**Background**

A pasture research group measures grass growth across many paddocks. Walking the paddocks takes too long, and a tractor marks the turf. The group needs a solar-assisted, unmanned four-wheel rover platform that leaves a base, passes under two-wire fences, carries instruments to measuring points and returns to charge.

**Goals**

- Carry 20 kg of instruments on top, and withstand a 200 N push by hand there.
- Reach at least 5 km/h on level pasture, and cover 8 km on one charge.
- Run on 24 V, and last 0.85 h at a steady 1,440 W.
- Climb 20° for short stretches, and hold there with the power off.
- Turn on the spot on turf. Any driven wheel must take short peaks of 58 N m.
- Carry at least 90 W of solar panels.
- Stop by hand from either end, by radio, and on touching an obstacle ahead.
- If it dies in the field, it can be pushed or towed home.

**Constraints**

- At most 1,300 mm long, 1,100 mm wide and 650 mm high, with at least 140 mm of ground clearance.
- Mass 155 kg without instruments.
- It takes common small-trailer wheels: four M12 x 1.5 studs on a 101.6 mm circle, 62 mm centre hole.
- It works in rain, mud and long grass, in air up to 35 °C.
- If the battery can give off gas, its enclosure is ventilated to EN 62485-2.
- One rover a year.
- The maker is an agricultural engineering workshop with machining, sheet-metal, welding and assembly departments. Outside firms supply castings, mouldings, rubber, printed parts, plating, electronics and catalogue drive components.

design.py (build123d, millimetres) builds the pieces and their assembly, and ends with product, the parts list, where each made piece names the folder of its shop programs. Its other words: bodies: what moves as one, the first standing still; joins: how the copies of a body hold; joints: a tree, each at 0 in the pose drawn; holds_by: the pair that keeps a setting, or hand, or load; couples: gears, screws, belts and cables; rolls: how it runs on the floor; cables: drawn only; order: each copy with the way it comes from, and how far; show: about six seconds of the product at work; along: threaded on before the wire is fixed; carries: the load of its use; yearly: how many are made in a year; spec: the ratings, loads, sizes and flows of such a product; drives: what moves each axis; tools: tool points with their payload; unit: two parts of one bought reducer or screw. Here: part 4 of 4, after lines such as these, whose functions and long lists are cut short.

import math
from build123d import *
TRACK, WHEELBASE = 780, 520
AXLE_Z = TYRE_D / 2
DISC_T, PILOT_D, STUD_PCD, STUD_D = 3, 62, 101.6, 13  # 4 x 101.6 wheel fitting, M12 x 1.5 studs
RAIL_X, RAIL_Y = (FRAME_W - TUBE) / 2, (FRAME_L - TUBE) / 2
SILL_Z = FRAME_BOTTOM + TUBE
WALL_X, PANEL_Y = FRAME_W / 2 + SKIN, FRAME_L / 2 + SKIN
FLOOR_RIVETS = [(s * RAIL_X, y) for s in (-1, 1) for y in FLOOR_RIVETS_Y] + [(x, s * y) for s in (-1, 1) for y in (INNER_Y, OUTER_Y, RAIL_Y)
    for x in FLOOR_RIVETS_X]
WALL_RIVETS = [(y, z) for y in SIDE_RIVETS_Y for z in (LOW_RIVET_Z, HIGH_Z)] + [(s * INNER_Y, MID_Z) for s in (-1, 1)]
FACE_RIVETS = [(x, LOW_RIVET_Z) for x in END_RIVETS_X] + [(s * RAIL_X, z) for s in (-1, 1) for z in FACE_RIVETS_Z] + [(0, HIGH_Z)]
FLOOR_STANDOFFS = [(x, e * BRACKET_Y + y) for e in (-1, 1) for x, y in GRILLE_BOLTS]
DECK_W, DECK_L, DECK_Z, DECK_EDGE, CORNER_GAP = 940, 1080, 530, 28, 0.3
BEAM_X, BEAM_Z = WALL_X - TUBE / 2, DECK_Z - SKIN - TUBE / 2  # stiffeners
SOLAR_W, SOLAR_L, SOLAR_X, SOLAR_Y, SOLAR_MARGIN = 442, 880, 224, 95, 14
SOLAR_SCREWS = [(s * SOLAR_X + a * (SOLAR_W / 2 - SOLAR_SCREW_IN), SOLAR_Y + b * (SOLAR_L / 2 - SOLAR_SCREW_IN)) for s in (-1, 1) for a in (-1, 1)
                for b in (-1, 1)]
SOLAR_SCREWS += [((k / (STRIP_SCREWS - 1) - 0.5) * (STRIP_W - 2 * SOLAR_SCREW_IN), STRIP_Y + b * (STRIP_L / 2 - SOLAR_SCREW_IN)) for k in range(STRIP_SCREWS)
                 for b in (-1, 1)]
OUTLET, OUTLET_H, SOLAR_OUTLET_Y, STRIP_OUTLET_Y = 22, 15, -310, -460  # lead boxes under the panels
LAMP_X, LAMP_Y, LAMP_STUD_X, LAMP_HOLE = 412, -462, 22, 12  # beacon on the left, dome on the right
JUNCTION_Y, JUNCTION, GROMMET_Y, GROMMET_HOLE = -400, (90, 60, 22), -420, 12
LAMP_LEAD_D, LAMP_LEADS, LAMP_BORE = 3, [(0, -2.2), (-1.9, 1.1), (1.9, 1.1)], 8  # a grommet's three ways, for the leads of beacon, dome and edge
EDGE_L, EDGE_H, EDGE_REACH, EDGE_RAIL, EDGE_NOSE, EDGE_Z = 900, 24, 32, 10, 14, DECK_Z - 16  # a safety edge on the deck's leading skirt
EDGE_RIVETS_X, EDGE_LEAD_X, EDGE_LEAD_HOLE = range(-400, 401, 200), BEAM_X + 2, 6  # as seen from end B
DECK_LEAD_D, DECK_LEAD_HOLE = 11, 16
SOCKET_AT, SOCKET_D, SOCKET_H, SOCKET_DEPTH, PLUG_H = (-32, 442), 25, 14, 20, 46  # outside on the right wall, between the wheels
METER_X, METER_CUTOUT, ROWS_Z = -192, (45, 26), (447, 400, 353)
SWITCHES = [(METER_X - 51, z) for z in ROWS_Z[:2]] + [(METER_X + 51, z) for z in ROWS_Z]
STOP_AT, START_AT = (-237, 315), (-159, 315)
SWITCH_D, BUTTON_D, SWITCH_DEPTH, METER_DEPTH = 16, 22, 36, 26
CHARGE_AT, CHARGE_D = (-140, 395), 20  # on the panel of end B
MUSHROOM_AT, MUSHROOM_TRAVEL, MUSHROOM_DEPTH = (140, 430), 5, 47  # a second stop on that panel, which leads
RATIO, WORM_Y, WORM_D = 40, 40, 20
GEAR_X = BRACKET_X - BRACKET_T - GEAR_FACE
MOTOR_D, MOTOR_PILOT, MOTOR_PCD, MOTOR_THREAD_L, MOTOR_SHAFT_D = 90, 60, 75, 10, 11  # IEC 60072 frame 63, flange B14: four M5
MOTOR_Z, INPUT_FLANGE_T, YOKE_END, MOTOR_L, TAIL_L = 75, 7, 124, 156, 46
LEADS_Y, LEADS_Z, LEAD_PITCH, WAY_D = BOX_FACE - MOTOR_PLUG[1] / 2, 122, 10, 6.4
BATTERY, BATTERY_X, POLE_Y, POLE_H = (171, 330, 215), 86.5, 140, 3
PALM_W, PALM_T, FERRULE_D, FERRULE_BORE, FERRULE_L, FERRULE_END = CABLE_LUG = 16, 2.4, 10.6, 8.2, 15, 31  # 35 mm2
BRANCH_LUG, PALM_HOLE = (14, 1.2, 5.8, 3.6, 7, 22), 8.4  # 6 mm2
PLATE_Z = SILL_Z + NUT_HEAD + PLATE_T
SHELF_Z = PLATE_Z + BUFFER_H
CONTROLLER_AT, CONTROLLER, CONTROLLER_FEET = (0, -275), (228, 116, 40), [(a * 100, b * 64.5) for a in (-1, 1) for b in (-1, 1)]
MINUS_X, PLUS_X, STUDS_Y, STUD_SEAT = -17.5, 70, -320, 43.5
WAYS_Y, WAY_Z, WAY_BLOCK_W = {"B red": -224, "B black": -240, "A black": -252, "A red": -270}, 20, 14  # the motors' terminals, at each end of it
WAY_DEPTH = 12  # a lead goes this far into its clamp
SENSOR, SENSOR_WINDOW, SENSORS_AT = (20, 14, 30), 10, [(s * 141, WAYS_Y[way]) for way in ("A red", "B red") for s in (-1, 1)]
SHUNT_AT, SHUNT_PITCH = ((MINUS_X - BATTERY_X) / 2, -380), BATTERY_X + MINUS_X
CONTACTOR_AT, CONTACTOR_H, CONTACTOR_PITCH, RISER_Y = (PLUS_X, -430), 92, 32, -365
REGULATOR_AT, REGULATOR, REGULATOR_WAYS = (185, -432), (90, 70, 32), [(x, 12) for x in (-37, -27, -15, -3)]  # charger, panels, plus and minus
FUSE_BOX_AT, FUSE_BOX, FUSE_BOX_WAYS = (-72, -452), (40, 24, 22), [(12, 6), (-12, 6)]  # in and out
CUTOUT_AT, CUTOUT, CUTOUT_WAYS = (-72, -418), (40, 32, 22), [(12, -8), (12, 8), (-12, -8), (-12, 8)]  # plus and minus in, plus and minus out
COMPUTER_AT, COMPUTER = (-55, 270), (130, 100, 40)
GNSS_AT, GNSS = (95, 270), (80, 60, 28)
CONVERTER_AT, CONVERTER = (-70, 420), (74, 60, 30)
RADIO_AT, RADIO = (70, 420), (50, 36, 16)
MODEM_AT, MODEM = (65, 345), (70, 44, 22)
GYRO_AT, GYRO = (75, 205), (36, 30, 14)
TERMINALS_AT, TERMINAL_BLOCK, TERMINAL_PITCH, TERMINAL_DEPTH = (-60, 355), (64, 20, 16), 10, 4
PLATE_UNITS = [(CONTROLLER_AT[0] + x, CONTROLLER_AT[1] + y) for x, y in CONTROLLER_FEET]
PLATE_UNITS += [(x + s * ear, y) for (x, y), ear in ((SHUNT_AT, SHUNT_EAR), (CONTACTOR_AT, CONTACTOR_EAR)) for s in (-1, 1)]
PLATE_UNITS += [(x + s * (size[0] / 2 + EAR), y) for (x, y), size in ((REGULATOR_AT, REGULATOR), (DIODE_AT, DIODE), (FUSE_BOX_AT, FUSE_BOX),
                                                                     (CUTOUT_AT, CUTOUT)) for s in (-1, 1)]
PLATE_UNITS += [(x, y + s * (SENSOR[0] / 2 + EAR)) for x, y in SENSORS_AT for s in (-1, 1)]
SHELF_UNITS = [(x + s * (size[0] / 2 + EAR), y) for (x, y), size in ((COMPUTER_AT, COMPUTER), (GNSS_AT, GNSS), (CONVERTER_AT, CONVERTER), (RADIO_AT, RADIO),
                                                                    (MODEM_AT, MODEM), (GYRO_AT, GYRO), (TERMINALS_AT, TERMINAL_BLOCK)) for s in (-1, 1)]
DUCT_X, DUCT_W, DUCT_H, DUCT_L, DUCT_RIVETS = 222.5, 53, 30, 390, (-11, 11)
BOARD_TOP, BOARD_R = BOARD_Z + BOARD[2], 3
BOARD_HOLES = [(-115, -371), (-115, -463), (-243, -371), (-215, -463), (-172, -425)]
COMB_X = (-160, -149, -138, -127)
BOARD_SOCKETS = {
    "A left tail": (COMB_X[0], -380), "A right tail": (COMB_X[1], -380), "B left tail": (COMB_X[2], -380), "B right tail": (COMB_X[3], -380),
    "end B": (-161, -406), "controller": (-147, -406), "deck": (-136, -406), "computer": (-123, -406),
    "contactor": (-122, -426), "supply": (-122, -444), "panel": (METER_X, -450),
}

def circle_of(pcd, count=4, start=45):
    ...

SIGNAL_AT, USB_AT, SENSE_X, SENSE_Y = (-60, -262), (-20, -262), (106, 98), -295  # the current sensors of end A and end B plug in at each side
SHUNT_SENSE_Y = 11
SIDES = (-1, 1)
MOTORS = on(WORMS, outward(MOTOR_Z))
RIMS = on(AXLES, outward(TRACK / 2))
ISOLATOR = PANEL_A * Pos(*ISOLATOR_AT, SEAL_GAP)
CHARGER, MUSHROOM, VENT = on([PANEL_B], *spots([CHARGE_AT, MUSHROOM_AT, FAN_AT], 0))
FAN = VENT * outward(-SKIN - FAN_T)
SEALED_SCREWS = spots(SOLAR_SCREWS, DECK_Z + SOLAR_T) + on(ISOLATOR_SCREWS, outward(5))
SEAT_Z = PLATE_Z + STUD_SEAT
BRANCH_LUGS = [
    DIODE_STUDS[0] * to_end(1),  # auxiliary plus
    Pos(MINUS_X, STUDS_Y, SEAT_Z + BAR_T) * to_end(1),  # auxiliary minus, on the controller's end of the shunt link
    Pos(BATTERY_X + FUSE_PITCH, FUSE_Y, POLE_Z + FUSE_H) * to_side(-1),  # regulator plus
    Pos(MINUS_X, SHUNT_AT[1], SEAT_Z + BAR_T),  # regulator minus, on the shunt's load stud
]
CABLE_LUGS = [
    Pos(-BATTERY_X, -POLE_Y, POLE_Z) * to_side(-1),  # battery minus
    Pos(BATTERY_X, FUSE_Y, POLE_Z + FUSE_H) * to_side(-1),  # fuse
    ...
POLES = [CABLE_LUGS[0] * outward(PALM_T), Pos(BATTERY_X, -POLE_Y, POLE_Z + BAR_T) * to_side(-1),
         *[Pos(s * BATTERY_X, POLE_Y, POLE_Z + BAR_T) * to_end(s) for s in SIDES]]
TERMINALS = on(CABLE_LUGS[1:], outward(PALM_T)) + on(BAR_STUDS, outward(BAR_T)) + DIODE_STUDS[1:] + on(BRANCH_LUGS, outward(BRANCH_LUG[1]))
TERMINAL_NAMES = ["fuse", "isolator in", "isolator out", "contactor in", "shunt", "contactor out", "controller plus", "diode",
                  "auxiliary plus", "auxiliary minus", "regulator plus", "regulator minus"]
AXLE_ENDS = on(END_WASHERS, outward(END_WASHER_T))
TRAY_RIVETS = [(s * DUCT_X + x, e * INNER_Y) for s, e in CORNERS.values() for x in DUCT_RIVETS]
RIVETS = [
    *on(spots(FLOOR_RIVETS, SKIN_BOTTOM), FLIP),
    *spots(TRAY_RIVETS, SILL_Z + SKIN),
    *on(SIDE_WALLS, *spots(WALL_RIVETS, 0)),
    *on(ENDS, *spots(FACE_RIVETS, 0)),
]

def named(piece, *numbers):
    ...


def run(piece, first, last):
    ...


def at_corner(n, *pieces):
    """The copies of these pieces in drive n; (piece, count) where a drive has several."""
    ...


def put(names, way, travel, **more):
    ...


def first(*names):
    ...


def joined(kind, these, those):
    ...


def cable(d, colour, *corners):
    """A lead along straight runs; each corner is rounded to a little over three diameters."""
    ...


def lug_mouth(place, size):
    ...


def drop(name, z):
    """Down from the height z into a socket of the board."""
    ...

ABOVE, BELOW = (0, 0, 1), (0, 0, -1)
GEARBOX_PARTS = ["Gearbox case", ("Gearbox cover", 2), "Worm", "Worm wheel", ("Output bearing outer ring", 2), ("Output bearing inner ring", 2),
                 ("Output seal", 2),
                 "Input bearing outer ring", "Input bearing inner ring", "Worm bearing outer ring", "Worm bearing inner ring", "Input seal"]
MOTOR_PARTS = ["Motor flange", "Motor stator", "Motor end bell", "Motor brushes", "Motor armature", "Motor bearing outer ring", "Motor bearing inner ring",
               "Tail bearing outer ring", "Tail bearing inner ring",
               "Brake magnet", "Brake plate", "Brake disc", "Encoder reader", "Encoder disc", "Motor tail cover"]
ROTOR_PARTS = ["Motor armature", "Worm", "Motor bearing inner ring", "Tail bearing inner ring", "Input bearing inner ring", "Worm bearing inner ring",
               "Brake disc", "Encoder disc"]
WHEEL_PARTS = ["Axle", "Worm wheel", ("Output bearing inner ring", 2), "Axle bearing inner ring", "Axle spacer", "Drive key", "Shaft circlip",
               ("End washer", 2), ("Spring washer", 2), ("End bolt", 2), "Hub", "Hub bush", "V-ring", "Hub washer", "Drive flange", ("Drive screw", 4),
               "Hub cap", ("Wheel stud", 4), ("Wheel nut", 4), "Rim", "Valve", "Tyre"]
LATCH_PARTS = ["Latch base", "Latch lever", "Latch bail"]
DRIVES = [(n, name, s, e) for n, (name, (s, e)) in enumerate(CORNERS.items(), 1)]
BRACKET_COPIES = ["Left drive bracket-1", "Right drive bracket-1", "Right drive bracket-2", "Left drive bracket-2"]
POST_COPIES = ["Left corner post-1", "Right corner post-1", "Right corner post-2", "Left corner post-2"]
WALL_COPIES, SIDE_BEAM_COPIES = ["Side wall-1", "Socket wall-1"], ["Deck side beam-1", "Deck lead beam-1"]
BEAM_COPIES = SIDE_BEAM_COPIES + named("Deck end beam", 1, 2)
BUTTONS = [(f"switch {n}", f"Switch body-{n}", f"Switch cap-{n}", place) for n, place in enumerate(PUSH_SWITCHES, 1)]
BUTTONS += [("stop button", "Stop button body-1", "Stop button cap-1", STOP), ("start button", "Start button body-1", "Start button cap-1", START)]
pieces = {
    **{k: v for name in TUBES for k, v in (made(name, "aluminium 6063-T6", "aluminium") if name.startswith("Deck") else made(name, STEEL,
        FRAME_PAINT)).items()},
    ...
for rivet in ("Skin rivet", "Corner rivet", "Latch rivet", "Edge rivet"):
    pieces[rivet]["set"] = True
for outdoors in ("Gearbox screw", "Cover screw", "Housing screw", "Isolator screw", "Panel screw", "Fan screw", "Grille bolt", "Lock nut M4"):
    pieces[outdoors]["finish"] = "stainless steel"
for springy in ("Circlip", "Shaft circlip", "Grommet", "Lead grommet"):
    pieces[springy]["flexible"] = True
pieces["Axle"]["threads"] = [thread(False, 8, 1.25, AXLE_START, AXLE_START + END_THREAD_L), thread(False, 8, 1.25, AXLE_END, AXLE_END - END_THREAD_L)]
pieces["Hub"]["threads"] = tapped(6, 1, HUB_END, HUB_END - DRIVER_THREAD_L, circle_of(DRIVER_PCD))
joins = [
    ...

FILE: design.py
    *joined("weld", ["Battery tray-1"], named("Battery bearer", 1, 2)),
    *[j for n in (1, 2) for j in joined("weld", [f"Frame lug-{n}"], [f"Deck pin-{n}", f"Top side rail-{3 - n}"])],
    *[j for n, post in ((3, POST_COPIES[3]), (4, POST_COPIES[2])) for j in joined("weld", [f"Frame lug-{n}"], ["Bottom end rail-2", post])],
    *[j for n, name, s, e in DRIVES for j in joined("weld", [POST_COPIES[n - 1], f"Middle post-{n}"],
        [f"Bottom side rail-{(s + 3) // 2}", f"Top side rail-{(s + 3) // 2}"])],
    *[j for n, name, s, e in DRIVES for j in joined("weld", [POST_COPIES[n - 1]], [f"Bottom end rail-{(e + 3) // 2}", f"Top end rail-{(e + 3) // 2}"])],
    *[j for n, name, s, e in DRIVES for j in joined("weld", [BRACKET_COPIES[n - 1]],
        [f"Bottom side rail-{(s + 3) // 2}", f"Inner cross member-{(e + 3) // 2}", f"Outer cross member-{(e + 3) // 2}"])],
    # The deck's stiffeners are TIG welded, and stitched to the sheet, with sealant between the stitches; neither is drawn
    *joined("weld", SIDE_BEAM_COPIES, named("Deck end beam", 1, 2) + ["Deck middle beam-1"]),
    *[[f"Deck outrigger-{n}", SIDE_BEAM_COPIES[s > 0], "weld"] for n, name, s, e in DRIVES],
    *[[plate, beam, "weld"] for plate, beam in zip(("Deck slot plate-1", "Deck hole plate-1"), SIDE_BEAM_COPIES)],
    *joined("weld", ["Deck-1"], BEAM_COPIES + ["Deck middle beam-1"] + run("Deck outrigger", 1, 4)),
    *joined("glue", ["Floor-1"], named("Bottom side rail", 1, 2) + named("Bottom end rail", 1, 2)),
    *[j for n in (1, 2) for j in joined("glue", [WALL_COPIES[n - 1]], [f"Bottom side rail-{n}", f"Top side rail-{n}", *POST_COPIES[n - 1::2]])],
    *[j for n, name, s, e in DRIVES for j in joined("glue", [f"Corner packer-{n}"], [WALL_COPIES[s > 0], ("Control panel-1", "End panel-1")[e > 0]])],
    *[j for n, panel in ((1, "Control panel-1"), (2, "End panel-1"))
      for j in joined("glue", [panel], [f"{piece}-{n}" for piece in ("Bottom end rail", "Top end rail", "Left corner post", "Right corner post")])],
    *joined("glue", ["Deck gasket-1"], BEAM_COPIES),
    *joined("glue", ["Deck-1"], named("Solar panel backing", 1, 2) + ["Narrow panel backing-1", "Junction box-1"]),
    *joined("glue", ["Floor-1"], run("Gearbox skirt", 1, 4)),
    *[[f"Gas filter-{n}", f"Deck end beam-{n}", "glue"] for n in (1, 2)],
    *[[f"{seal}-{n}", bracket, "glue"] for n, bracket in enumerate(BRACKET_COPIES, 1) for seal in ("Gearbox gasket", "Gearbox skirt")],
    ["Battery pad-1", "Battery tray-1", "glue"],
    ["Narrow panel cells-1", "Narrow panel backing-1", "glue"],
    *[[f"{top}-{n}", f"{under}-{n}", "glue"] for n in (1, 2) for top, under in (("Solar panel cells", "Solar panel backing"), ("Meter window", "Meter case"))],
    # A rivet nut is upset behind the tube's wall; its bulge is not drawn
    *[[f"Rivet nut M6-{n}", f"{'Inner' if n % 2 else 'Outer'} cross member-{(n + 3) // 4}", "crimp"] for n in range(1, 9)],
    *[[f"Rivet nut M8-{n}", f"Battery bearer-{n}", "crimp"] for n in (1, 2)],
    *[[f"Rack nut-{n}", f"Deck outrigger-{n}", "crimp"] for n in range(1, 5)],
    *joined("press", ["Power plate-1"], run("Clinch nut", 1, len(PLATE_UNITS)) + run("Standoff", 1, len(BOARD_HOLES))),
    *joined("press", ["Electronics shelf-1"], run("Clinch nut", len(PLATE_UNITS) + 1, len(PLATE_UNITS + SHELF_UNITS))),
    *joined("press", ["Floor-1"], run("Grille standoff", 1, len(FLOOR_STANDOFFS))),
    ["Vent louvre-1", "Vent-1", "snap"], ["Safety edge rubber-1", "Safety edge rail-1", "snap"],
    # The meters' bezels lie in a bead of sealant, which is not drawn
    *joined("snap", ["Control panel-1"], named("Meter case", 1, 2)),
    # The boots, the V-rings and the hub caps are stretched on by hand
    *[[f"Terminal boot-{n}", head, "press"] for n, head in enumerate(run("Pole bolt", 1, 4) + run("Terminal nut", 1, len(TERMINALS)), 1)],
    *[[f"{rubber}-{n}", f"Hub-{n}", "press"] for n in range(1, 5) for rubber in ("V-ring", "Hub cap")],
    *[[f"Grommet-{n}", SIDE_BEAM_COPIES[n > 2], "snap"] for n in range(1, 5)],
    *joined("snap", named("Lead grommet", 1, 2), ["Deck lead beam-1"]),
    *[j for n in range(1, 5) for j in (
        [f"Axle seal-{n}", f"Axle housing-{n}", "press"], [f"Axle bearing inner ring-{n}", f"Axle-{n}", "press"],
        *joined("press", [f"Hub-{n}"], at_corner(n, "Hub bush", ("Wheel stud", 4))))],
]


def drive_steps(n, name, s, e):
    out, back = (s, 0, 0), (-s, 0, 0)
    inner_end, outer_end = ([f"{piece}-{k}" for piece in ("End washer", "Spring washer", "End bolt")] for k in (2 * n - 1, 2 * n))
    bolts = zip(at_corner(n, ("Motor screw", 4)), circle_of(MOTOR_PCD))
    return [
        put(f"Gearbox gasket-{n}", back, 20),
        # The motor's bolts go in under the flange from the side, and take an open spanner
        {"group": f"{name} gearmotor", "steps": [
            first(*at_corner(n, *GEARBOX_PARTS)), *[{"put": [bolt], "path": [[0, 0, -14.2], [math.copysign(30, e * x), 0, 0]]} for bolt, (x, y) in bolts],
            put(at_corner(n, *MOTOR_PARTS), ABOVE, 40)]},
        {"put": [f"@{name} gearmotor"], "path": [[-9 * s, 0, 0], [0, 0, 360]]}, put(at_corner(n, ("Gearbox screw", 4)), out, 60),
        {"group": f"{name} cartridge", "steps": [
            first(f"Axle-{n}"), put(at_corner(n, "Axle bearing outer ring", "Axle bearing inner ring"), back, 180), put(f"Shaft circlip-{n}", back, 165),
            put(f"Axle housing-{n}", back, 190), put(f"Circlip-{n}", out, 90), put(f"Axle seal-{n}", out, 90),
            put(f"Axle spacer-{n}", back, 165), put(f"Drive key-{n}", ABOVE, 20)]},
        put(f"@{name} cartridge", out, 120), put(at_corner(n, ("Housing screw", 4)), out, 190),
        *[put(copy, back, 40) for copy in inner_end],
        put(f"Shaft cover-{n}", back, 30), put(at_corner(n, ("Cover screw", 4)), back, 40), put(f"Gearbox skirt-{n}", back, 80),
        {"group": f"{name} hub", "steps": [
            first(f"Hub-{n}"), put(f"Hub bush-{n}", back, 50), put(at_corner(n, ("Wheel stud", 4)), back, 60), put(f"V-ring-{n}", back, 20)]},
        put(f"Hub washer-{n}", out, 80), put(f"@{name} hub", out, 80), put(f"Drive flange-{n}", out, 40), *[put(copy, out, 40) for copy in outer_end],
        put(at_corner(n, ("Drive screw", 4)), out, 40), put(f"Hub cap-{n}", out, 40),
    ]


def wheel_steps(n, name, s, e):
    out = (s, 0, 0)
    return [
        put(f"Corner packer-{n}", ABOVE, 260), put(at_corner(n, ("Corner rivet", 2)), out, 20),
        put(at_corner(n, "Rim", "Tyre", "Valve"), out, 150), put(at_corner(n, ("Wheel nut", 4)), out, 120),
    ]


def terminal_steps(way, *names):
    """The lock washer, the nut and the boot of each of these studs."""
    numbers = [TERMINAL_NAMES.index(name) + 1 for name in names]
    return [put(named(piece, *[before + n for n in numbers]), way, 40)
            for piece, before in (("Spring washer", len(AXLE_ENDS + POLES)), ("Terminal nut", 0), ("Terminal boot", len(POLES)))]


def wall_steps(n, s):
    out, start = (s, 0, 0), len(FLOOR_RIVETS + TRAY_RIVETS) + (n - 1) * len(WALL_RIVETS)
    socket_steps = [put("Deck socket-1", out, 30), put("Deck socket nut-1", (-s, 0, 0), 30)] if s > 0 else []
    return [
        {"group": f"side {n}", "steps": [first(WALL_COPIES[n - 1]), *[put(at_corner(k, *LATCH_PARTS), out, 30) for k in (2 * n - 1, 2 * n)],
                                         put(run("Latch rivet", 4 * n - 3, 4 * n), (-s, 0, 0), 20), *socket_steps]},
        put(f"@side {n}", out, 60), put(run("Skin rivet", start + 1, start + len(WALL_RIVETS)), out, 20),
    ]


def fan_nuts(k, e):
    """They go in from the side, between the fan's flanges."""
    return [{"put": run("Lock nut M4", n, n + 1), "path": [[0, 9 * e, 0], [20 * s, 0, 0]]} for n, s in ((DECK_NUTS + k, 1), (DECK_NUTS + k + 2, -1))]


A, B = (0, -1, 0), (0, 1, 0)
END_RIVETS = len(RIVETS) - 2 * len(FACE_RIVETS)
DECK_NUTS = len(SOLAR_SCREWS) + 4
order = [
    first("Bottom side rail-1"),
    put(named("Bottom end rail", 1, 2) + named("Inner cross member", 1, 2) + named("Outer cross member", 1, 2), ABOVE, 40),
    put("Bottom side rail-2", ABOVE, 40),
    put(BRACKET_COPIES, BELOW, 40), put(named("Battery bearer", 1, 2), ABOVE, 40), put("Battery tray-1", ABOVE, 40),
    put(POST_COPIES + run("Middle post", 1, 4), ABOVE, 40), put(named("Top side rail", 1, 2), ABOVE, 40), put(named("Top end rail", 1, 2), ABOVE, 40),
    put(named("Frame lug", 1, 2), ABOVE, 20), put(named("Frame lug", 3, 4), B, 20), put(named("Deck pin", 1, 2), ABOVE, 20),
    put(run("Rivet nut M6", 1, 8) + named("Rivet nut M8", 1, 2), ABOVE, 30),
    {"group": "floor", "steps": [first("Floor-1"), put(run("Grille standoff", 1, len(FLOOR_STANDOFFS)), ABOVE, 15)]},
    put("@floor", BELOW, 110), put(run("Skin rivet", 1, len(FLOOR_RIVETS)), BELOW, 20),
    *wall_steps(1, -1), *wall_steps(2, 1),
    # The clamp's rods are locked while the bay is empty; the trays then slide in past them from end B
    put(named("Clamp rod", 1, 2), ABOVE, 260), put(named("Rod lock nut", 1, 2), ABOVE, 240),
    {"put": named("Cable tray", 1, 2), "path": [[0, 0, 45], [0, 720, 0]]},
    put(run("Skin rivet", len(FLOOR_RIVETS) + 1, len(FLOOR_RIVETS + TRAY_RIVETS)), ABOVE, 50),
    *[step for drive in DRIVES for step in drive_steps(*drive)],
    put(named("Floor filter", 1, 2), BELOW, 30), put(named("Floor grille", 1, 2), BELOW, 30), put(run("Grille bolt", 1, len(FLOOR_STANDOFFS)), BELOW, 30),
    # Every unit on the plate and the shelf also comes off singly, from above
    {"group": "power gear", "steps": [
        first("Power plate-1"), put(run("Clinch nut", 1, len(PLATE_UNITS)) + run("Standoff", 1, len(BOARD_HOLES)), BELOW, 15),
        put(["Motor controller-1", "Shunt-1", "Contactor-1", "Braking diode-1", "Charge regulator-1", "Auxiliary fuse-1", "Battery cut-out-1",
             "Control board-1", *run("Current sensor", 1, 4)], ABOVE, 30),
        put(run("Unit screw", 1, len(PLATE_UNITS)) + run("Board screw", 1, len(BOARD_HOLES)), ABOVE, 120), put(named("Diode link", 1, 2), ABOVE, 40),
        put(["Shunt link-1", "Contactor link-1", "Precharge resistor-1", "Cable lug-6"], ABOVE, 40), put(named("Branch lug", 1, 2, 4), ABOVE, 40),
        *terminal_steps(ABOVE, "shunt", "contactor out", "controller plus", "diode", "auxiliary plus", "auxiliary minus", "regulator minus")]},
    put("@power gear", ABOVE, 250), put(run("Plate screw", 1, 4), ABOVE, 250),
    put(run("Rubber mount", 1, 4), ABOVE, 40),
    {"group": "electronics", "steps": [
        first("Electronics shelf-1"), put(run("Clinch nut", len(PLATE_UNITS) + 1, len(PLATE_UNITS + SHELF_UNITS)), BELOW, 15),
        put(["Navigation computer-1", "Satellite receiver-1", "Voltage converter-1", "Radio receiver-1", "Data radio-1", "Heading sensor-1",
             "Terminal block-1"], ABOVE, 30),
        put(run("Unit screw", len(PLATE_UNITS) + 1, len(PLATE_UNITS + SHELF_UNITS)), ABOVE, 60)]},
    put("@electronics", ABOVE, 230), put(run("Shelf washer", 1, 4), ABOVE, 230), put(run("Shelf screw", 1, 4), ABOVE, 230),
    {"group": "controls", "steps": [
        first("Control panel-1"), *[put([f"Meter case-{n}", f"Meter window-{n}"], A, 40) for n in (1, 2)],
        *[put([body, cap], A, 50) for name, body, cap, place in BUTTONS],
        put(run("Switch nut", 1, 5) + named("Button nut", 1, 2), B, 50),
        put("Isolator gasket-1", A, 20), put(["Isolator-1", "Isolator stud-1", "Isolator stud-2", "Isolator key-1", "Isolator cap-1"], A, 80),
        put(run("Sealing washer", len(SOLAR_SCREWS) + 1, len(SEALED_SCREWS)), A, 80), put(named("Isolator screw", 1, 2), A, 80),
        put(named("Lock nut M4", DECK_NUTS + 1, DECK_NUTS + 2), B, 80),
        put(named("Cable lug", 3, 4), B, 30), *terminal_steps(B, "isolator in", "isolator out")]},
    put("@controls", A, 90), put(run("Skin rivet", END_RIVETS + 1, END_RIVETS + len(FACE_RIVETS)), A, 20),
    put("Cable lug-5", ABOVE, 40), *terminal_steps(ABOVE, "contactor in"),  # the free end of the isolator's loop
    {"group": "end B", "steps": [
        first("End panel-1"), put("Charge socket-1", B, 40), put(["Front stop body-1", "Front stop head-1"], B, 40),
        put(["Socket nut-1", "Front stop nut-1"], A, 40), put("Front stop contacts-1", A, 20),
        put("Vent-1", B, 20), put(run("Fan screw", 1, 4), B, 40), put(["Fan frame-1", "Fan rotor-1"], A, 40), *fan_nuts(3, -1),
        put("Fan guard-1", A, 20), put(run("Fan screw", 5, 8), A, 40), *fan_nuts(7, 1), put("Vent filter-1", B, 20), put("Vent louvre-1", B, 20)]},
    put("@end B", B, 60), put(run("Skin rivet", END_RIVETS + len(FACE_RIVETS) + 1, len(RIVETS)), B, 20),
    put(named("Towing eye", 1, 2), B, 30), put(named("Eye nut", 1, 2), A, 20),
    *[step for drive in DRIVES for step in wheel_steps(*drive)],
    *[put(f"Motor plug-{n}", (0, -e, 0), 20) for n, name, s, e in DRIVES],
    put("Battery pad-1", ABOVE, 270), put(named("Battery", 1, 2), ABOVE, 270), put("Battery clamp-1", ABOVE, 50), put(named("Clamp nut", 1, 2), ABOVE, 50),
    put(["Battery link-1", "Main fuse-1", "Cable lug-1"], ABOVE, 50), put(["Cable lug-2", "Branch lug-3"], ABOVE, 30),
    put(run("Spring washer", len(AXLE_ENDS) + 1, len(AXLE_ENDS + POLES)), ABOVE, 50), put(run("Pole bolt", 1, len(POLES)), ABOVE, 50),
    put(run("Terminal boot", 1, len(POLES)), ABOVE, 50), *terminal_steps(ABOVE, "fuse", "regulator plus"),
    {"group": "deck", "steps": [
        first("Deck side beam-1"), put(named("Deck end beam", 1, 2) + ["Deck middle beam-1"], BELOW, 40), put("Deck lead beam-1", BELOW, 40),
        put(run("Deck outrigger", 1, 4), BELOW, 40), put("Deck-1", ABOVE, 40), put(["Deck hole plate-1", "Deck slot plate-1"], BELOW, 40),
        put(run("Rack nut", 1, 4), ABOVE, 20),
        put(["Grommet-1", "Grommet-3", "Lead grommet-1"], (-1, 0, 0), 20), put(["Grommet-2", "Grommet-4", "Lead grommet-2"], (1, 0, 0), 20),
        put("Safety edge rail-1", B, 20), put(run("Edge rivet", 1, len(EDGE_RIVETS_X)), B, 20), put("Safety edge rubber-1", B, 30),
        *[step for n, s in ((1, -1), (2, 1)) for step in (put(named("Catch plate", 2 * n - 1, 2 * n), (s, 0, 0), 30),
            put(run("Latch rivet", 4 * n + 5, 4 * n + 8), (s, 0, 0), 20))],
        *[put([f"Solar panel backing-{n}", f"Solar panel cells-{n}"], ABOVE, 30) for n in (1, 2)],
        put(["Narrow panel backing-1", "Narrow panel cells-1"], ABOVE, 30),
        put(run("Sealing washer", 1, len(SOLAR_SCREWS)), ABOVE, 20), put(run("Panel screw", 1, len(SOLAR_SCREWS)), ABOVE, 20),
        put(["Beacon base-1", "Beacon lamp-1", "Beacon lens-1"], ABOVE, 20), put(["Dome base-1", "Antenna-1", "Dome cover-1"], ABOVE, 20),
        put(run("Lock nut M4", 1, DECK_NUTS), BELOW, 40), put("Junction box-1", BELOW, 40), put("Deck gasket-1", BELOW, 40),
        put(named("Gas filter", 1, 2), BELOW, 40)]},
    put("@deck", ABOVE, 60, aside={copy: [20 * s, 0, 0] for n, s in enumerate((-1, -1, 1, 1), 1) for copy in at_corner(n, *LATCH_PARTS)}),
    # The deck's plug hangs on its lead outside the body: it goes in when the deck is down, and comes out before the deck is lifted
    put("Deck plug-1", (1, 0, 0), 20),
]

# Supply rails
#   24 V traction: two gel blocks in series, 110 Ah, 240 A at most. Plus: terminal fuse 250 A, isolator, contactor, busbar, controller. Minus: shunt, busbar,
#     controller. Leads 35 mm2; every stud has a boot, and every busbar is insulated. Across the contactor's studs lie a 300 A diode, which returns braking
#     current to the battery, and a 220 ohm resistor, which charges the controller to 95% within 10 s of turning the key and passes 0.1 A at most.
#   24 V auxiliary, 3.4 A: from lugs on the diode's battery stud and on the controller's minus stud, by 6 mm2 and a 10 A fuse, to the battery cut-out, and on
#     to the control board and its 5 A fuse. It feeds meters, beacon, fan, shelf, the controller's logic and the stop circuit. The cut-out rides through the
#     motors' peaks, sheds all of it after 60 s under 22.2 V, and closes again at 25.2 V when the sun has charged the battery; the computer then calls the
#     base, and the drives stay latched off.
#   24 V stop circuit, 1.8 A: from the auxiliary rail through the stop button at end A, the mushroom at end B and the radio's fail-safe relay to the board's
#     latch relay, and on to the contactor's coil and the four brake coils; the board switches their returns. Nothing else feeds these coils. The latch's own
#     coil, 17 mA, runs through the deck plug, the safety edge and the controller's fault output. So any stop, a touch on the leading edge, a lifted deck or a
#     jammed wheel opens the contactor and sets the brakes, and only the start button closes the latch again; it is held to back off an obstacle.
#   5 V, 0.4 A: the board's converter, for its microcontroller, the four encoders and the four thermistors.
#   12 V, 1.4 A: the shelf's converter, for the computer, which feeds the two receivers, the data radio and the heading sensor over USB.
#   36 V solar, 3.1 A: the large panels in series, the narrow one beside them; junction box, deck plug, regulator, and from it by 6 mm2 to lugs on a 30 A fuse
#     at the battery's pole and on the shunt's load stud, past key and cut-out. The charge socket feeds the regulator's second input.
# Loads and inputs
#   Motors, 23 N m at 15 A and 21 A for good: the left pair on channel 1, the right pair on channel 2 of the controller (150 A each), by an uncut red and
#     black lead of 6 mm2 from a keyed plug. The controller's four ways alternate minus and plus, which reverses the turned-round drives of end B.
#   Current sensors: each red lead passes one, which the controller feeds with 5 V and reads every millisecond. It cuts back a side as soon as either motor
#     reaches its limit: 38 A, which is 58 N m at 1.53 N m/A. Where a drive gives less, the limit is raised on the stand until the wheel has 58 N m, to 60 A
#     at most; a turn on the spot on turf takes 38 to 48 N m. A wheel that stands still for 2 s at its limit, or a motor that stays over 21 A for more than
#     its duty allows, opens the fault output.
#   Brakes, 0.38 A each, encoders and winding thermistors: one seven-core tail from each motor's plug to the board, which passes the encoders of end A on to
#     the controller. The computer so knows all four wheels: it holds a side's speed at its slower wheel, and stops at 120 C in a winding.
#   Computer: a serial lead to the board (brakes, contactor, beacon, switches, stop state, volts, temperatures, end B's encoders), and USB to the controller.
#     The data radio brings it missions and the base's RTK corrections, and takes results and alarms back; the heading sensor steers it between fixes.
#   Stop and start buttons, five switches and two meters: one harness plug to the board; the ammeter's sense pair to the shunt.
#   End B: one lead from the board to the shelf's terminal block, and from it to converter, fan, mushroom and the radio's relay.
#   Fan, 0.28 A, while the key is on: 90 m3/h through the filters hold the body 13 K over the day's air with 500 W of loss.
#   Beacon and safety edge: four cores from the board through the deck plug. Antennas: three coaxial leads, through the deck plug to the satellite
#     receiver, the radio receiver and the data radio.
#   Each circuit has its own kind of keyed plug on the board; only the four tails are alike, and they carry the same things on the same pins.
# The leads are drawn side by side and without the board's plugs; in the rover they are bundled, and tied to the trays' slots and to the frame
DUCT_Z, DUCT_END = SILL_Z + 12, DUCT_L / 2 + 12  # the leads lie in the trays, and rise at their ends

LEADS_AT, LEADS_TOP = WHEELBASE / 2 + WORM_Y + LEADS_Y, AXLE_Z + MOTOR_Z + LEADS_Z + 6
TAIL_X, RED_X, BLACK_X, LOOM_X, SPARE_X = (GEAR_X + k * LEAD_PITCH for k in range(-1, 4))
LEVELS = [SILL_Z + 65 + LEAD_PITCH * k for k in range(6)]  # leads cross the power gear at these heights
WAYS_X, WAYS_Z, CONTROLLER_TOP = CONTROLLER[0] / 2 + WAY_BLOCK_W - WAY_DEPTH, PLATE_Z + WAY_Z, PLATE_Z + CONTROLLER[2] + 8
SUPPLY_X, PLUS_Y, MINUS_Y = BOARD_SOCKETS["supply"][0], BOARD_SOCKETS["supply"][1] - 2, BOARD_SOCKETS["supply"][1] + 2
UNDER_DECK, BOX_X, BOX_Y = DECK_Z - 9, JUNCTION[0] / 2, JUNCTION_Y + JUNCTION[1] / 2
COMPUTER_TOP, LOOP_TOP = SHELF_Z + COMPUTER[2], 460
BLOCK_Z = SHELF_Z + TERMINAL_BLOCK[2] - TERMINAL_DEPTH
BLOCK_WAYS = [(TERMINALS_AT[0] + (k - 2.5) * TERMINAL_PITCH, TERMINALS_AT[1]) for k in range(6)]
SWITCH_BACK, METER_BACK, PIN_PITCH = SWITCH_DEPTH - PANEL_Y, METER_DEPTH - PANEL_Y, 3
SOCKET_BACK, PLUG_BACK, LOOP_X = WALL_X - SOCKET_DEPTH, WALL_X + SOCKET_H + PLUG_H, 385
(AFT_Y, FORE_Y), (LOW_POLE, HIGH_POLE) = ([middle + 5 * s for s in SIDES] for middle in SOCKET_AT)  # where the leads leave the deck's socket
MINUS_LUG, FUSE_LUG, KEY_IN, KEY_OUT, CONTACTOR_LUG, SHUNT_LUG = (lug_mouth(place, CABLE_LUG) for place in CABLE_LUGS)
AUXILIARY_LUG, RETURN_LUG, REGULATOR_LUG, CHARGE_LUG = (lug_mouth(place, BRANCH_LUG) for place in BRANCH_LUGS)
LOOP_RISE, LOOP_FALL = CONTACTOR_LUG + CABLE_LUGS[4].x_axis.direction * 37, KEY_OUT + CABLE_LUGS[3].x_axis.direction * 37
(CHARGER_WAY, SOLAR_WAY, CHARGE_PLUS, CHARGE_MINUS), (FUSE_IN, FUSE_OUT), (PLUS_IN, MINUS_IN, PLUS_OUT, MINUS_OUT) = (
    [Vector(*at, PLATE_Z + size[2] - WAY_DEPTH) + Vector(way) for way in ways]
    for at, size, ways in ((REGULATOR_AT, REGULATOR, REGULATOR_WAYS), (FUSE_BOX_AT, FUSE_BOX, FUSE_BOX_WAYS), (CUTOUT_AT, CUTOUT, CUTOUT_WAYS)))


def over(point, z):
    return point.X, point.Y, z


def arch(d, colour, start, end, z):
    """Up from one terminal, across at the height z and down into another."""
    return cable(d, colour, start, over(Vector(start), z), over(Vector(end), z), end)


def shelf_lead(start, start_size, end, *between):
    """A short lead that arches from one case on the shelf into the computer."""
    return cable(4, "grey", (*start, SHELF_Z + start_size[2]), *[(*p, LEVELS[2]) for p in (start, *between, end)], (*end, COMPUTER_TOP))


def panel_lead(x, back, z, column, row):
    """From the back of the control panel down into one pin of its harness plug."""
    pin_x, pin_y = BOARD_SOCKETS["panel"][0] + (column - 2.5) * PIN_PITCH, BOARD_SOCKETS["panel"][1] + (row - 0.5) * PIN_PITCH
    across = [(x, back, z), (x, pin_y, z)] if x != METER_X else [(pin_x, back, z)]
    return cable(2.5, "grey", *across, (pin_x, pin_y, z), (pin_x, pin_y, BOARD_TOP))


def along_tray(x, z, from_x, to_x):
    """From end B to end A: across at the height z, down into a tray, along it, and up and across again."""
    return (from_x, DUCT_END, z), (x, DUCT_END, z), (x, DUCT_END, DUCT_Z), (x, -DUCT_END, DUCT_Z), (x, -DUCT_END, z), (to_x, -DUCT_END, z)


cables = [
    cable(11, "red", FUSE_LUG, (FUSE_LUG.X, KEY_IN.Y, FUSE_LUG.Z), (KEY_IN.X, KEY_IN.Y, FUSE_LUG.Z), KEY_IN),
    # A loop of 290 mm between studs 128 mm apart takes up the frame's errors, and lets the panel and the plate shake apart
    cable(11, "red", KEY_OUT, LOOP_FALL, over(LOOP_FALL, LOOP_TOP), over(LOOP_RISE, LOOP_TOP), LOOP_RISE, CONTACTOR_LUG),
    cable(11, "black", MINUS_LUG, (-BATTERY_X, -300, MINUS_LUG.Z), (-BATTERY_X, -300, SHUNT_LUG.Z), SHUNT_LUG),
    *[cable(6, colour, (s * x, -LEADS_AT, LEADS_TOP), (s * x, -LEADS_AT, z), (s * turn, WAYS_Y[f"A {colour}"], WAYS_Z),
            (s * WAYS_X, WAYS_Y[f"A {colour}"], WAYS_Z))
      for s in SIDES for colour, x, z, turn in (("red", RED_X, LEVELS[0], 170), ("black", BLACK_X, WAYS_Z + 22, 192))],
    *[cable(6, colour, (s * x, LEADS_AT, LEADS_TOP), (s * x, LEADS_AT, DUCT_Z), (s * x, 35 - DUCT_L / 2, DUCT_Z), (s * x, -DUCT_L / 2, WAYS_Z),
            (s * x, WAYS_Y[f"B {colour}"], WAYS_Z), (s * WAYS_X, WAYS_Y[f"B {colour}"], WAYS_Z))
      for s in SIDES for colour, x in (("red", RED_X), ("black", BLACK_X))],
    *[arch(3, "white", (x, y, PLATE_Z + SENSOR[2]), (math.copysign(SENSE_X[k // 2], x), SENSE_Y, CONTROLLER_TOP), LEVELS[0])
      for k, (x, y) in enumerate(SENSORS_AT)],
    *[cable(5, "grey", (s * TAIL_X, -LEADS_AT, LEADS_TOP), (s * TAIL_X, -LEADS_AT, z), (x, -LEADS_AT, z), *drop(f"{name} tail", z))
      for name, s, x, z in (("A left", -1, COMB_X[0], LEVELS[0]), ("A right", 1, COMB_X[1], LEVELS[1]))],
    *[cable(5, "grey", (s * TAIL_X, LEADS_AT, LEADS_TOP), (s * TAIL_X, LEADS_AT, DUCT_Z), (s * TAIL_X, -DUCT_END, DUCT_Z), (s * TAIL_X, -DUCT_END, LEVELS[2]),
            (x, -DUCT_END, LEVELS[2]), *drop(f"{name} tail", LEVELS[2]))
      for name, s, x in (("B left", -1, COMB_X[2]), ("B right", 1, COMB_X[3]))],
    cable(6, "orange", (*BLOCK_WAYS[0], BLOCK_Z), (*BLOCK_WAYS[0], LEVELS[3]), *along_tray(-LOOM_X, LEVELS[3], BLOCK_WAYS[0][0], BOARD_SOCKETS["end B"][0]),
          *drop("end B", LEVELS[3])),
    cable(4, "blue", (-105, 240, COMPUTER_TOP), (-105, 240, LEVELS[4]), *along_tray(-SPARE_X, LEVELS[4], -105, BOARD_SOCKETS["computer"][0]),
          *drop("computer", LEVELS[4])),
    cable(4, "blue", (-5, 240, COMPUTER_TOP), (-5, 240, LEVELS[3]), *along_tray(LOOM_X, LEVELS[3], -5, USB_AT[0]), (*USB_AT, LEVELS[3]),
          (*USB_AT, CONTROLLER_TOP)),
    cable(5, "grey", (*SIGNAL_AT, CONTROLLER_TOP), (*SIGNAL_AT, LEVELS[3]), (BOARD_SOCKETS["controller"][0], SIGNAL_AT[1], LEVELS[3]),
          *drop("controller", LEVELS[3])),
    cable(4, "grey", (PLUS_X - 18, CONTACTOR_AT[1] + 24, LEVELS[1]), (PLUS_X - 18, -388, LEVELS[1]), (-98, -388, LEVELS[1]), *drop("contactor", LEVELS[1])),
    cable(6, "red", AUXILIARY_LUG, over(FUSE_IN, AUXILIARY_LUG.Z), FUSE_IN), arch(3, "red", FUSE_OUT, PLUS_IN, SEAT_Z - 6),
    cable(6, "black", RETURN_LUG, (MINUS_IN.X, RETURN_LUG.Y, RETURN_LUG.Z), over(MINUS_IN, RETURN_LUG.Z), MINUS_IN),
    arch(3, "red", PLUS_OUT, (SUPPLY_X, PLUS_Y, BOARD_TOP), LEVELS[0]), arch(3, "black", MINUS_OUT, (SUPPLY_X, MINUS_Y, BOARD_TOP), SEAT_Z),
    *[panel_lead(x, SWITCH_BACK, z, *pin) for (x, z), pin in zip([*SWITCHES, STOP_AT, START_AT], [(2, 1), (1, 1), (3, 1), (4, 1), (5, 1), (0, 1), (5, 0)])],
    *[panel_lead(METER_X, METER_BACK, z, column, 0) for column, z in zip((2, 3), ROWS_Z)],
    cable(3, "white", (METER_X + 14, METER_BACK, ROWS_Z[0] + 8), *[(x, SHUNT_AT[1] + SHUNT_SENSE_Y, z) for x, z in (
        (METER_X + 14, ROWS_Z[0] + 8), (SHUNT_AT[0], ROWS_Z[0] + 8), (SHUNT_AT[0], PLATE_Z + 30))]),
    cable(6, "red", REGULATOR_LUG, (REGULATOR_LUG.X, CHARGE_PLUS.Y, REGULATOR_LUG.Z), over(CHARGE_PLUS, REGULATOR_LUG.Z), CHARGE_PLUS),
    cable(6, "black", CHARGE_LUG, (PLUS_X, CHARGE_LUG.Y, CHARGE_LUG.Z), (CHARGE_MINUS.X, CHARGE_LUG.Y, LEVELS[0]), over(CHARGE_MINUS, LEVELS[0]), CHARGE_MINUS),
    cable(5, "yellow", (-CHARGE_AT[0], PANEL_Y - 20, CHARGE_AT[1]), *along_tray(SPARE_X, LEVELS[4], -CHARGE_AT[0], CHARGER_WAY.X),
          over(CHARGER_WAY, LEVELS[4]), CHARGER_WAY),
    cable(4, "yellow", (SOCKET_BACK, AFT_Y, HIGH_POLE), (200, AFT_Y, HIGH_POLE), (200, -190, HIGH_POLE), (SOLAR_WAY.X, -190, HIGH_POLE),
          over(SOLAR_WAY, HIGH_POLE), SOLAR_WAY),
    cable(4, "orange", (SOCKET_BACK, AFT_Y, LOW_POLE), (200, AFT_Y, LOW_POLE), (200, -190, LOW_POLE), (BOARD_SOCKETS["deck"][0], -190, LOW_POLE),
          *drop("deck", LOW_POLE)),
    *[cable(3, "black", (SOCKET_BACK, way, z), (200, way, z), (200, 190, z), (x, 190, z), (x, y, z), (x, y, SHELF_Z + case[2]))
      for way, z, x, y, case in ((FORE_Y, HIGH_POLE, 88, RADIO_AT[1], RADIO), (FORE_Y, LOW_POLE, 110, 255, GNSS), (*SOCKET_AT, 76, MODEM_AT[1], MODEM))],
    shelf_lead((-50, 405), CONVERTER, (-50, 305)), shelf_lead((70, 270), GNSS, (-10, 270)), shelf_lead(RADIO_AT, RADIO, (-20, 305), (-20, RADIO_AT[1])),
    shelf_lead((42, 335), MODEM, (0, 295)), shelf_lead(GYRO_AT, GYRO, (2, 255)),
    cable(4, "red", (*BLOCK_WAYS[1], BLOCK_Z), (*BLOCK_WAYS[1], MUSHROOM_AT[1] - 14), (-MUSHROOM_AT[0], TERMINALS_AT[1], MUSHROOM_AT[1] - 14),
          (-MUSHROOM_AT[0], PANEL_Y - MUSHROOM_DEPTH, MUSHROOM_AT[1] - 14)),
    cable(4, "orange", (*BLOCK_WAYS[2], BLOCK_Z), (*BLOCK_WAYS[2], LEVELS[1]), (BLOCK_WAYS[2][0], 405, LEVELS[1]),
          (BLOCK_WAYS[2][0], 405, SHELF_Z + CONVERTER[2])),
    cable(3, "black", (*BLOCK_WAYS[4], BLOCK_Z), (*BLOCK_WAYS[4], LEVELS[0]), (BLOCK_WAYS[4][0], FAN.position.Y, LEVELS[0])),
    cable(3, "red", (*BLOCK_WAYS[5], BLOCK_Z), (*BLOCK_WAYS[5], LEVELS[0]), (55, TERMINALS_AT[1], LEVELS[0]), (55, RADIO_AT[1], LEVELS[0]),
          (55, RADIO_AT[1], SHELF_Z + RADIO[2])),
    # The deck's lead holds two wires each for panels, beacon and safety edge, and three coaxial leads; it leaves through a side beam, and drops to its plug
    cable(DECK_LEAD_D, "black", (0, BOX_Y, BEAM_Z), (0, SOCKET_AT[0], BEAM_Z), (LOOP_X, SOCKET_AT[0], BEAM_Z), (LOOP_X, *SOCKET_AT), (PLUG_BACK, *SOCKET_AT)),
    *[cable(LAMP_LEAD_D, "black", (s * (LAMP_X + a), LAMP_Y + b, DECK_Z + 7), (s * (LAMP_X + a), LAMP_Y + b, BEAM_Z + b),
            (s * (LAMP_X + a), GROMMET_Y + a, BEAM_Z + b), (s * BOX_X, GROMMET_Y + a, BEAM_Z + b))
      for s, leads in ((-1, LAMP_LEADS[1:]), (1, LAMP_LEADS)) for a, b in leads],
    # The safety edge's lead runs inside the left side beam, and joins the beacon's wires at the inner grommet
    cable(LAMP_LEAD_D, "yellow", (-EDGE_LEAD_X, DECK_L / 2 + EDGE_RAIL, EDGE_Z), (-EDGE_LEAD_X, RAIL_Y, EDGE_Z),
          *[(-x, GROMMET_Y, BEAM_Z + LAMP_LEADS[0][1]) for x in (EDGE_LEAD_X, BOX_X)]),
    *[cable(5, "black", (s * (SOLAR_X - OUTLET / 2), SOLAR_OUTLET_Y, UNDER_DECK), (s * 20, SOLAR_OUTLET_Y, UNDER_DECK), (s * 20, BOX_Y, UNDER_DECK))
      for s in SIDES],
    cable(5, "black", (0, STRIP_OUTLET_Y + OUTLET / 2, UNDER_DECK), (0, JUNCTION_Y - JUNCTION[1] / 2, UNDER_DECK)),
]

product = {
    "name": "Agri-Rover, a solar-assisted four-wheel pasture robot",
    "yearly": 1,  # a research prototype
    "pieces": pieces,
    "bodies": {
        "chassis": ["Bottom side rail-1"],
        **{f"{name} wheel": at_corner(n, *WHEEL_PARTS) for n, name, s, e in DRIVES},
        **{f"{name} rotor": at_corner(n, *ROTOR_PARTS) for n, name, s, e in DRIVES},
        "isolator key": ["Isolator key-1"], "front stop": ["Front stop head-1"], "fan": ["Fan rotor-1"],
        **{name: [cap] for name, body, cap, place in BUTTONS},
    },
    "joins": joins,
    "joints": [
        *[{"name": f"{name} wheel", "type": "hinge", "on": "chassis", "moves": f"{name} wheel", "at": list(RIMS[n - 1].position), "axis": [-1, 0, 0]}
          for n, name, s, e in DRIVES],
        *[{"name": f"{name} rotor", "type": "hinge", "on": "chassis", "moves": f"{name} rotor", "at": list(MOTORS[n - 1].position), "axis": [0, 0, 1]}
          for n, name, s, e in DRIVES],
        # The key also pulls out when it is off
        {"name": "isolator key", "type": "hinge", "on": "chassis", "moves": "isolator key", "at": list(ISOLATOR.position), "axis": list(A), "range": [0, 90],
         "holds_by": ["Isolator key-1", "Isolator-1"]},
        # Each button is held by the spring or latch inside it; the start button springs back
        *[{"name": name, "type": "slide", "on": "chassis", "moves": name, "at": list(place.position), "axis": list(B), "range": [0, 3], "holds_by": [cap, body]}
          for name, body, cap, place in BUTTONS],
        {"name": "front stop", "type": "slide", "on": "chassis", "moves": "front stop", "at": list(MUSHROOM.position), "axis": list(A),
         "range": [0, MUSHROOM_TRAVEL], "holds_by": ["Front stop head-1", "Front stop body-1"]},
        {"name": "fan", "type": "hinge", "on": "chassis", "moves": "fan", "at": list(FAN.position), "axis": list(B)},
    ],
    "couples": [{"follows": f"{name} rotor", "drive": f"{name} wheel", "ratio": e * RATIO, "between": [f"Worm-{n}", f"Worm wheel-{n}"], "unit": True}
                for n, name, s, e in DRIVES],
    "drives": [{"joint": f"{name} wheel", "by": [f"Motor stator-{n}", f"Motor armature-{n}"], "rated": 23, "peak": 58, "speed": 3000 * 6 / RATIO, "brake": True}
               for n, name, s, e in DRIVES],
    "rolls": {"along": [0, 1, 0], "wheels": [[f"{name} wheel", f"Tyre-{n}"] for n, name, s, e in DRIVES]},
    "tools": [{"on": "Deck-1", "at": [0, 0, DECK_Z], "payload_kg": 20}],
    "carries": [{"on": ["Deck-1"], "newtons": 200}],
    "cables": cables,
    "order": order,
    "show": [
        {"move": {"start button": 3}, "seconds": 0.3}, {"move": {"start button": 0}, "seconds": 0.3}, {"light": True, "seconds": 0.4},
        {"move": {"roll": 750}, "seconds": 1.5}, {"move": {"roll": 1500}, "seconds": 1.5}, {"move": {"roll": 0}, "seconds": 2.5},
    ],
    # At the rated 1440 W the gel blocks give 80% of their charge in 0.85 h; at top speed on level pasture the rover takes 850 W, and runs 1.7 h
    "spec": {"grams": 155000, "volts": 24, "watts": 1440, "run_hours": 0.85, "mates": [["Hub-1", f"PCD {STUD_PCD}"]],
             "loads": [{"joint": "A left wheel", "newton_metres": 58}]},
}
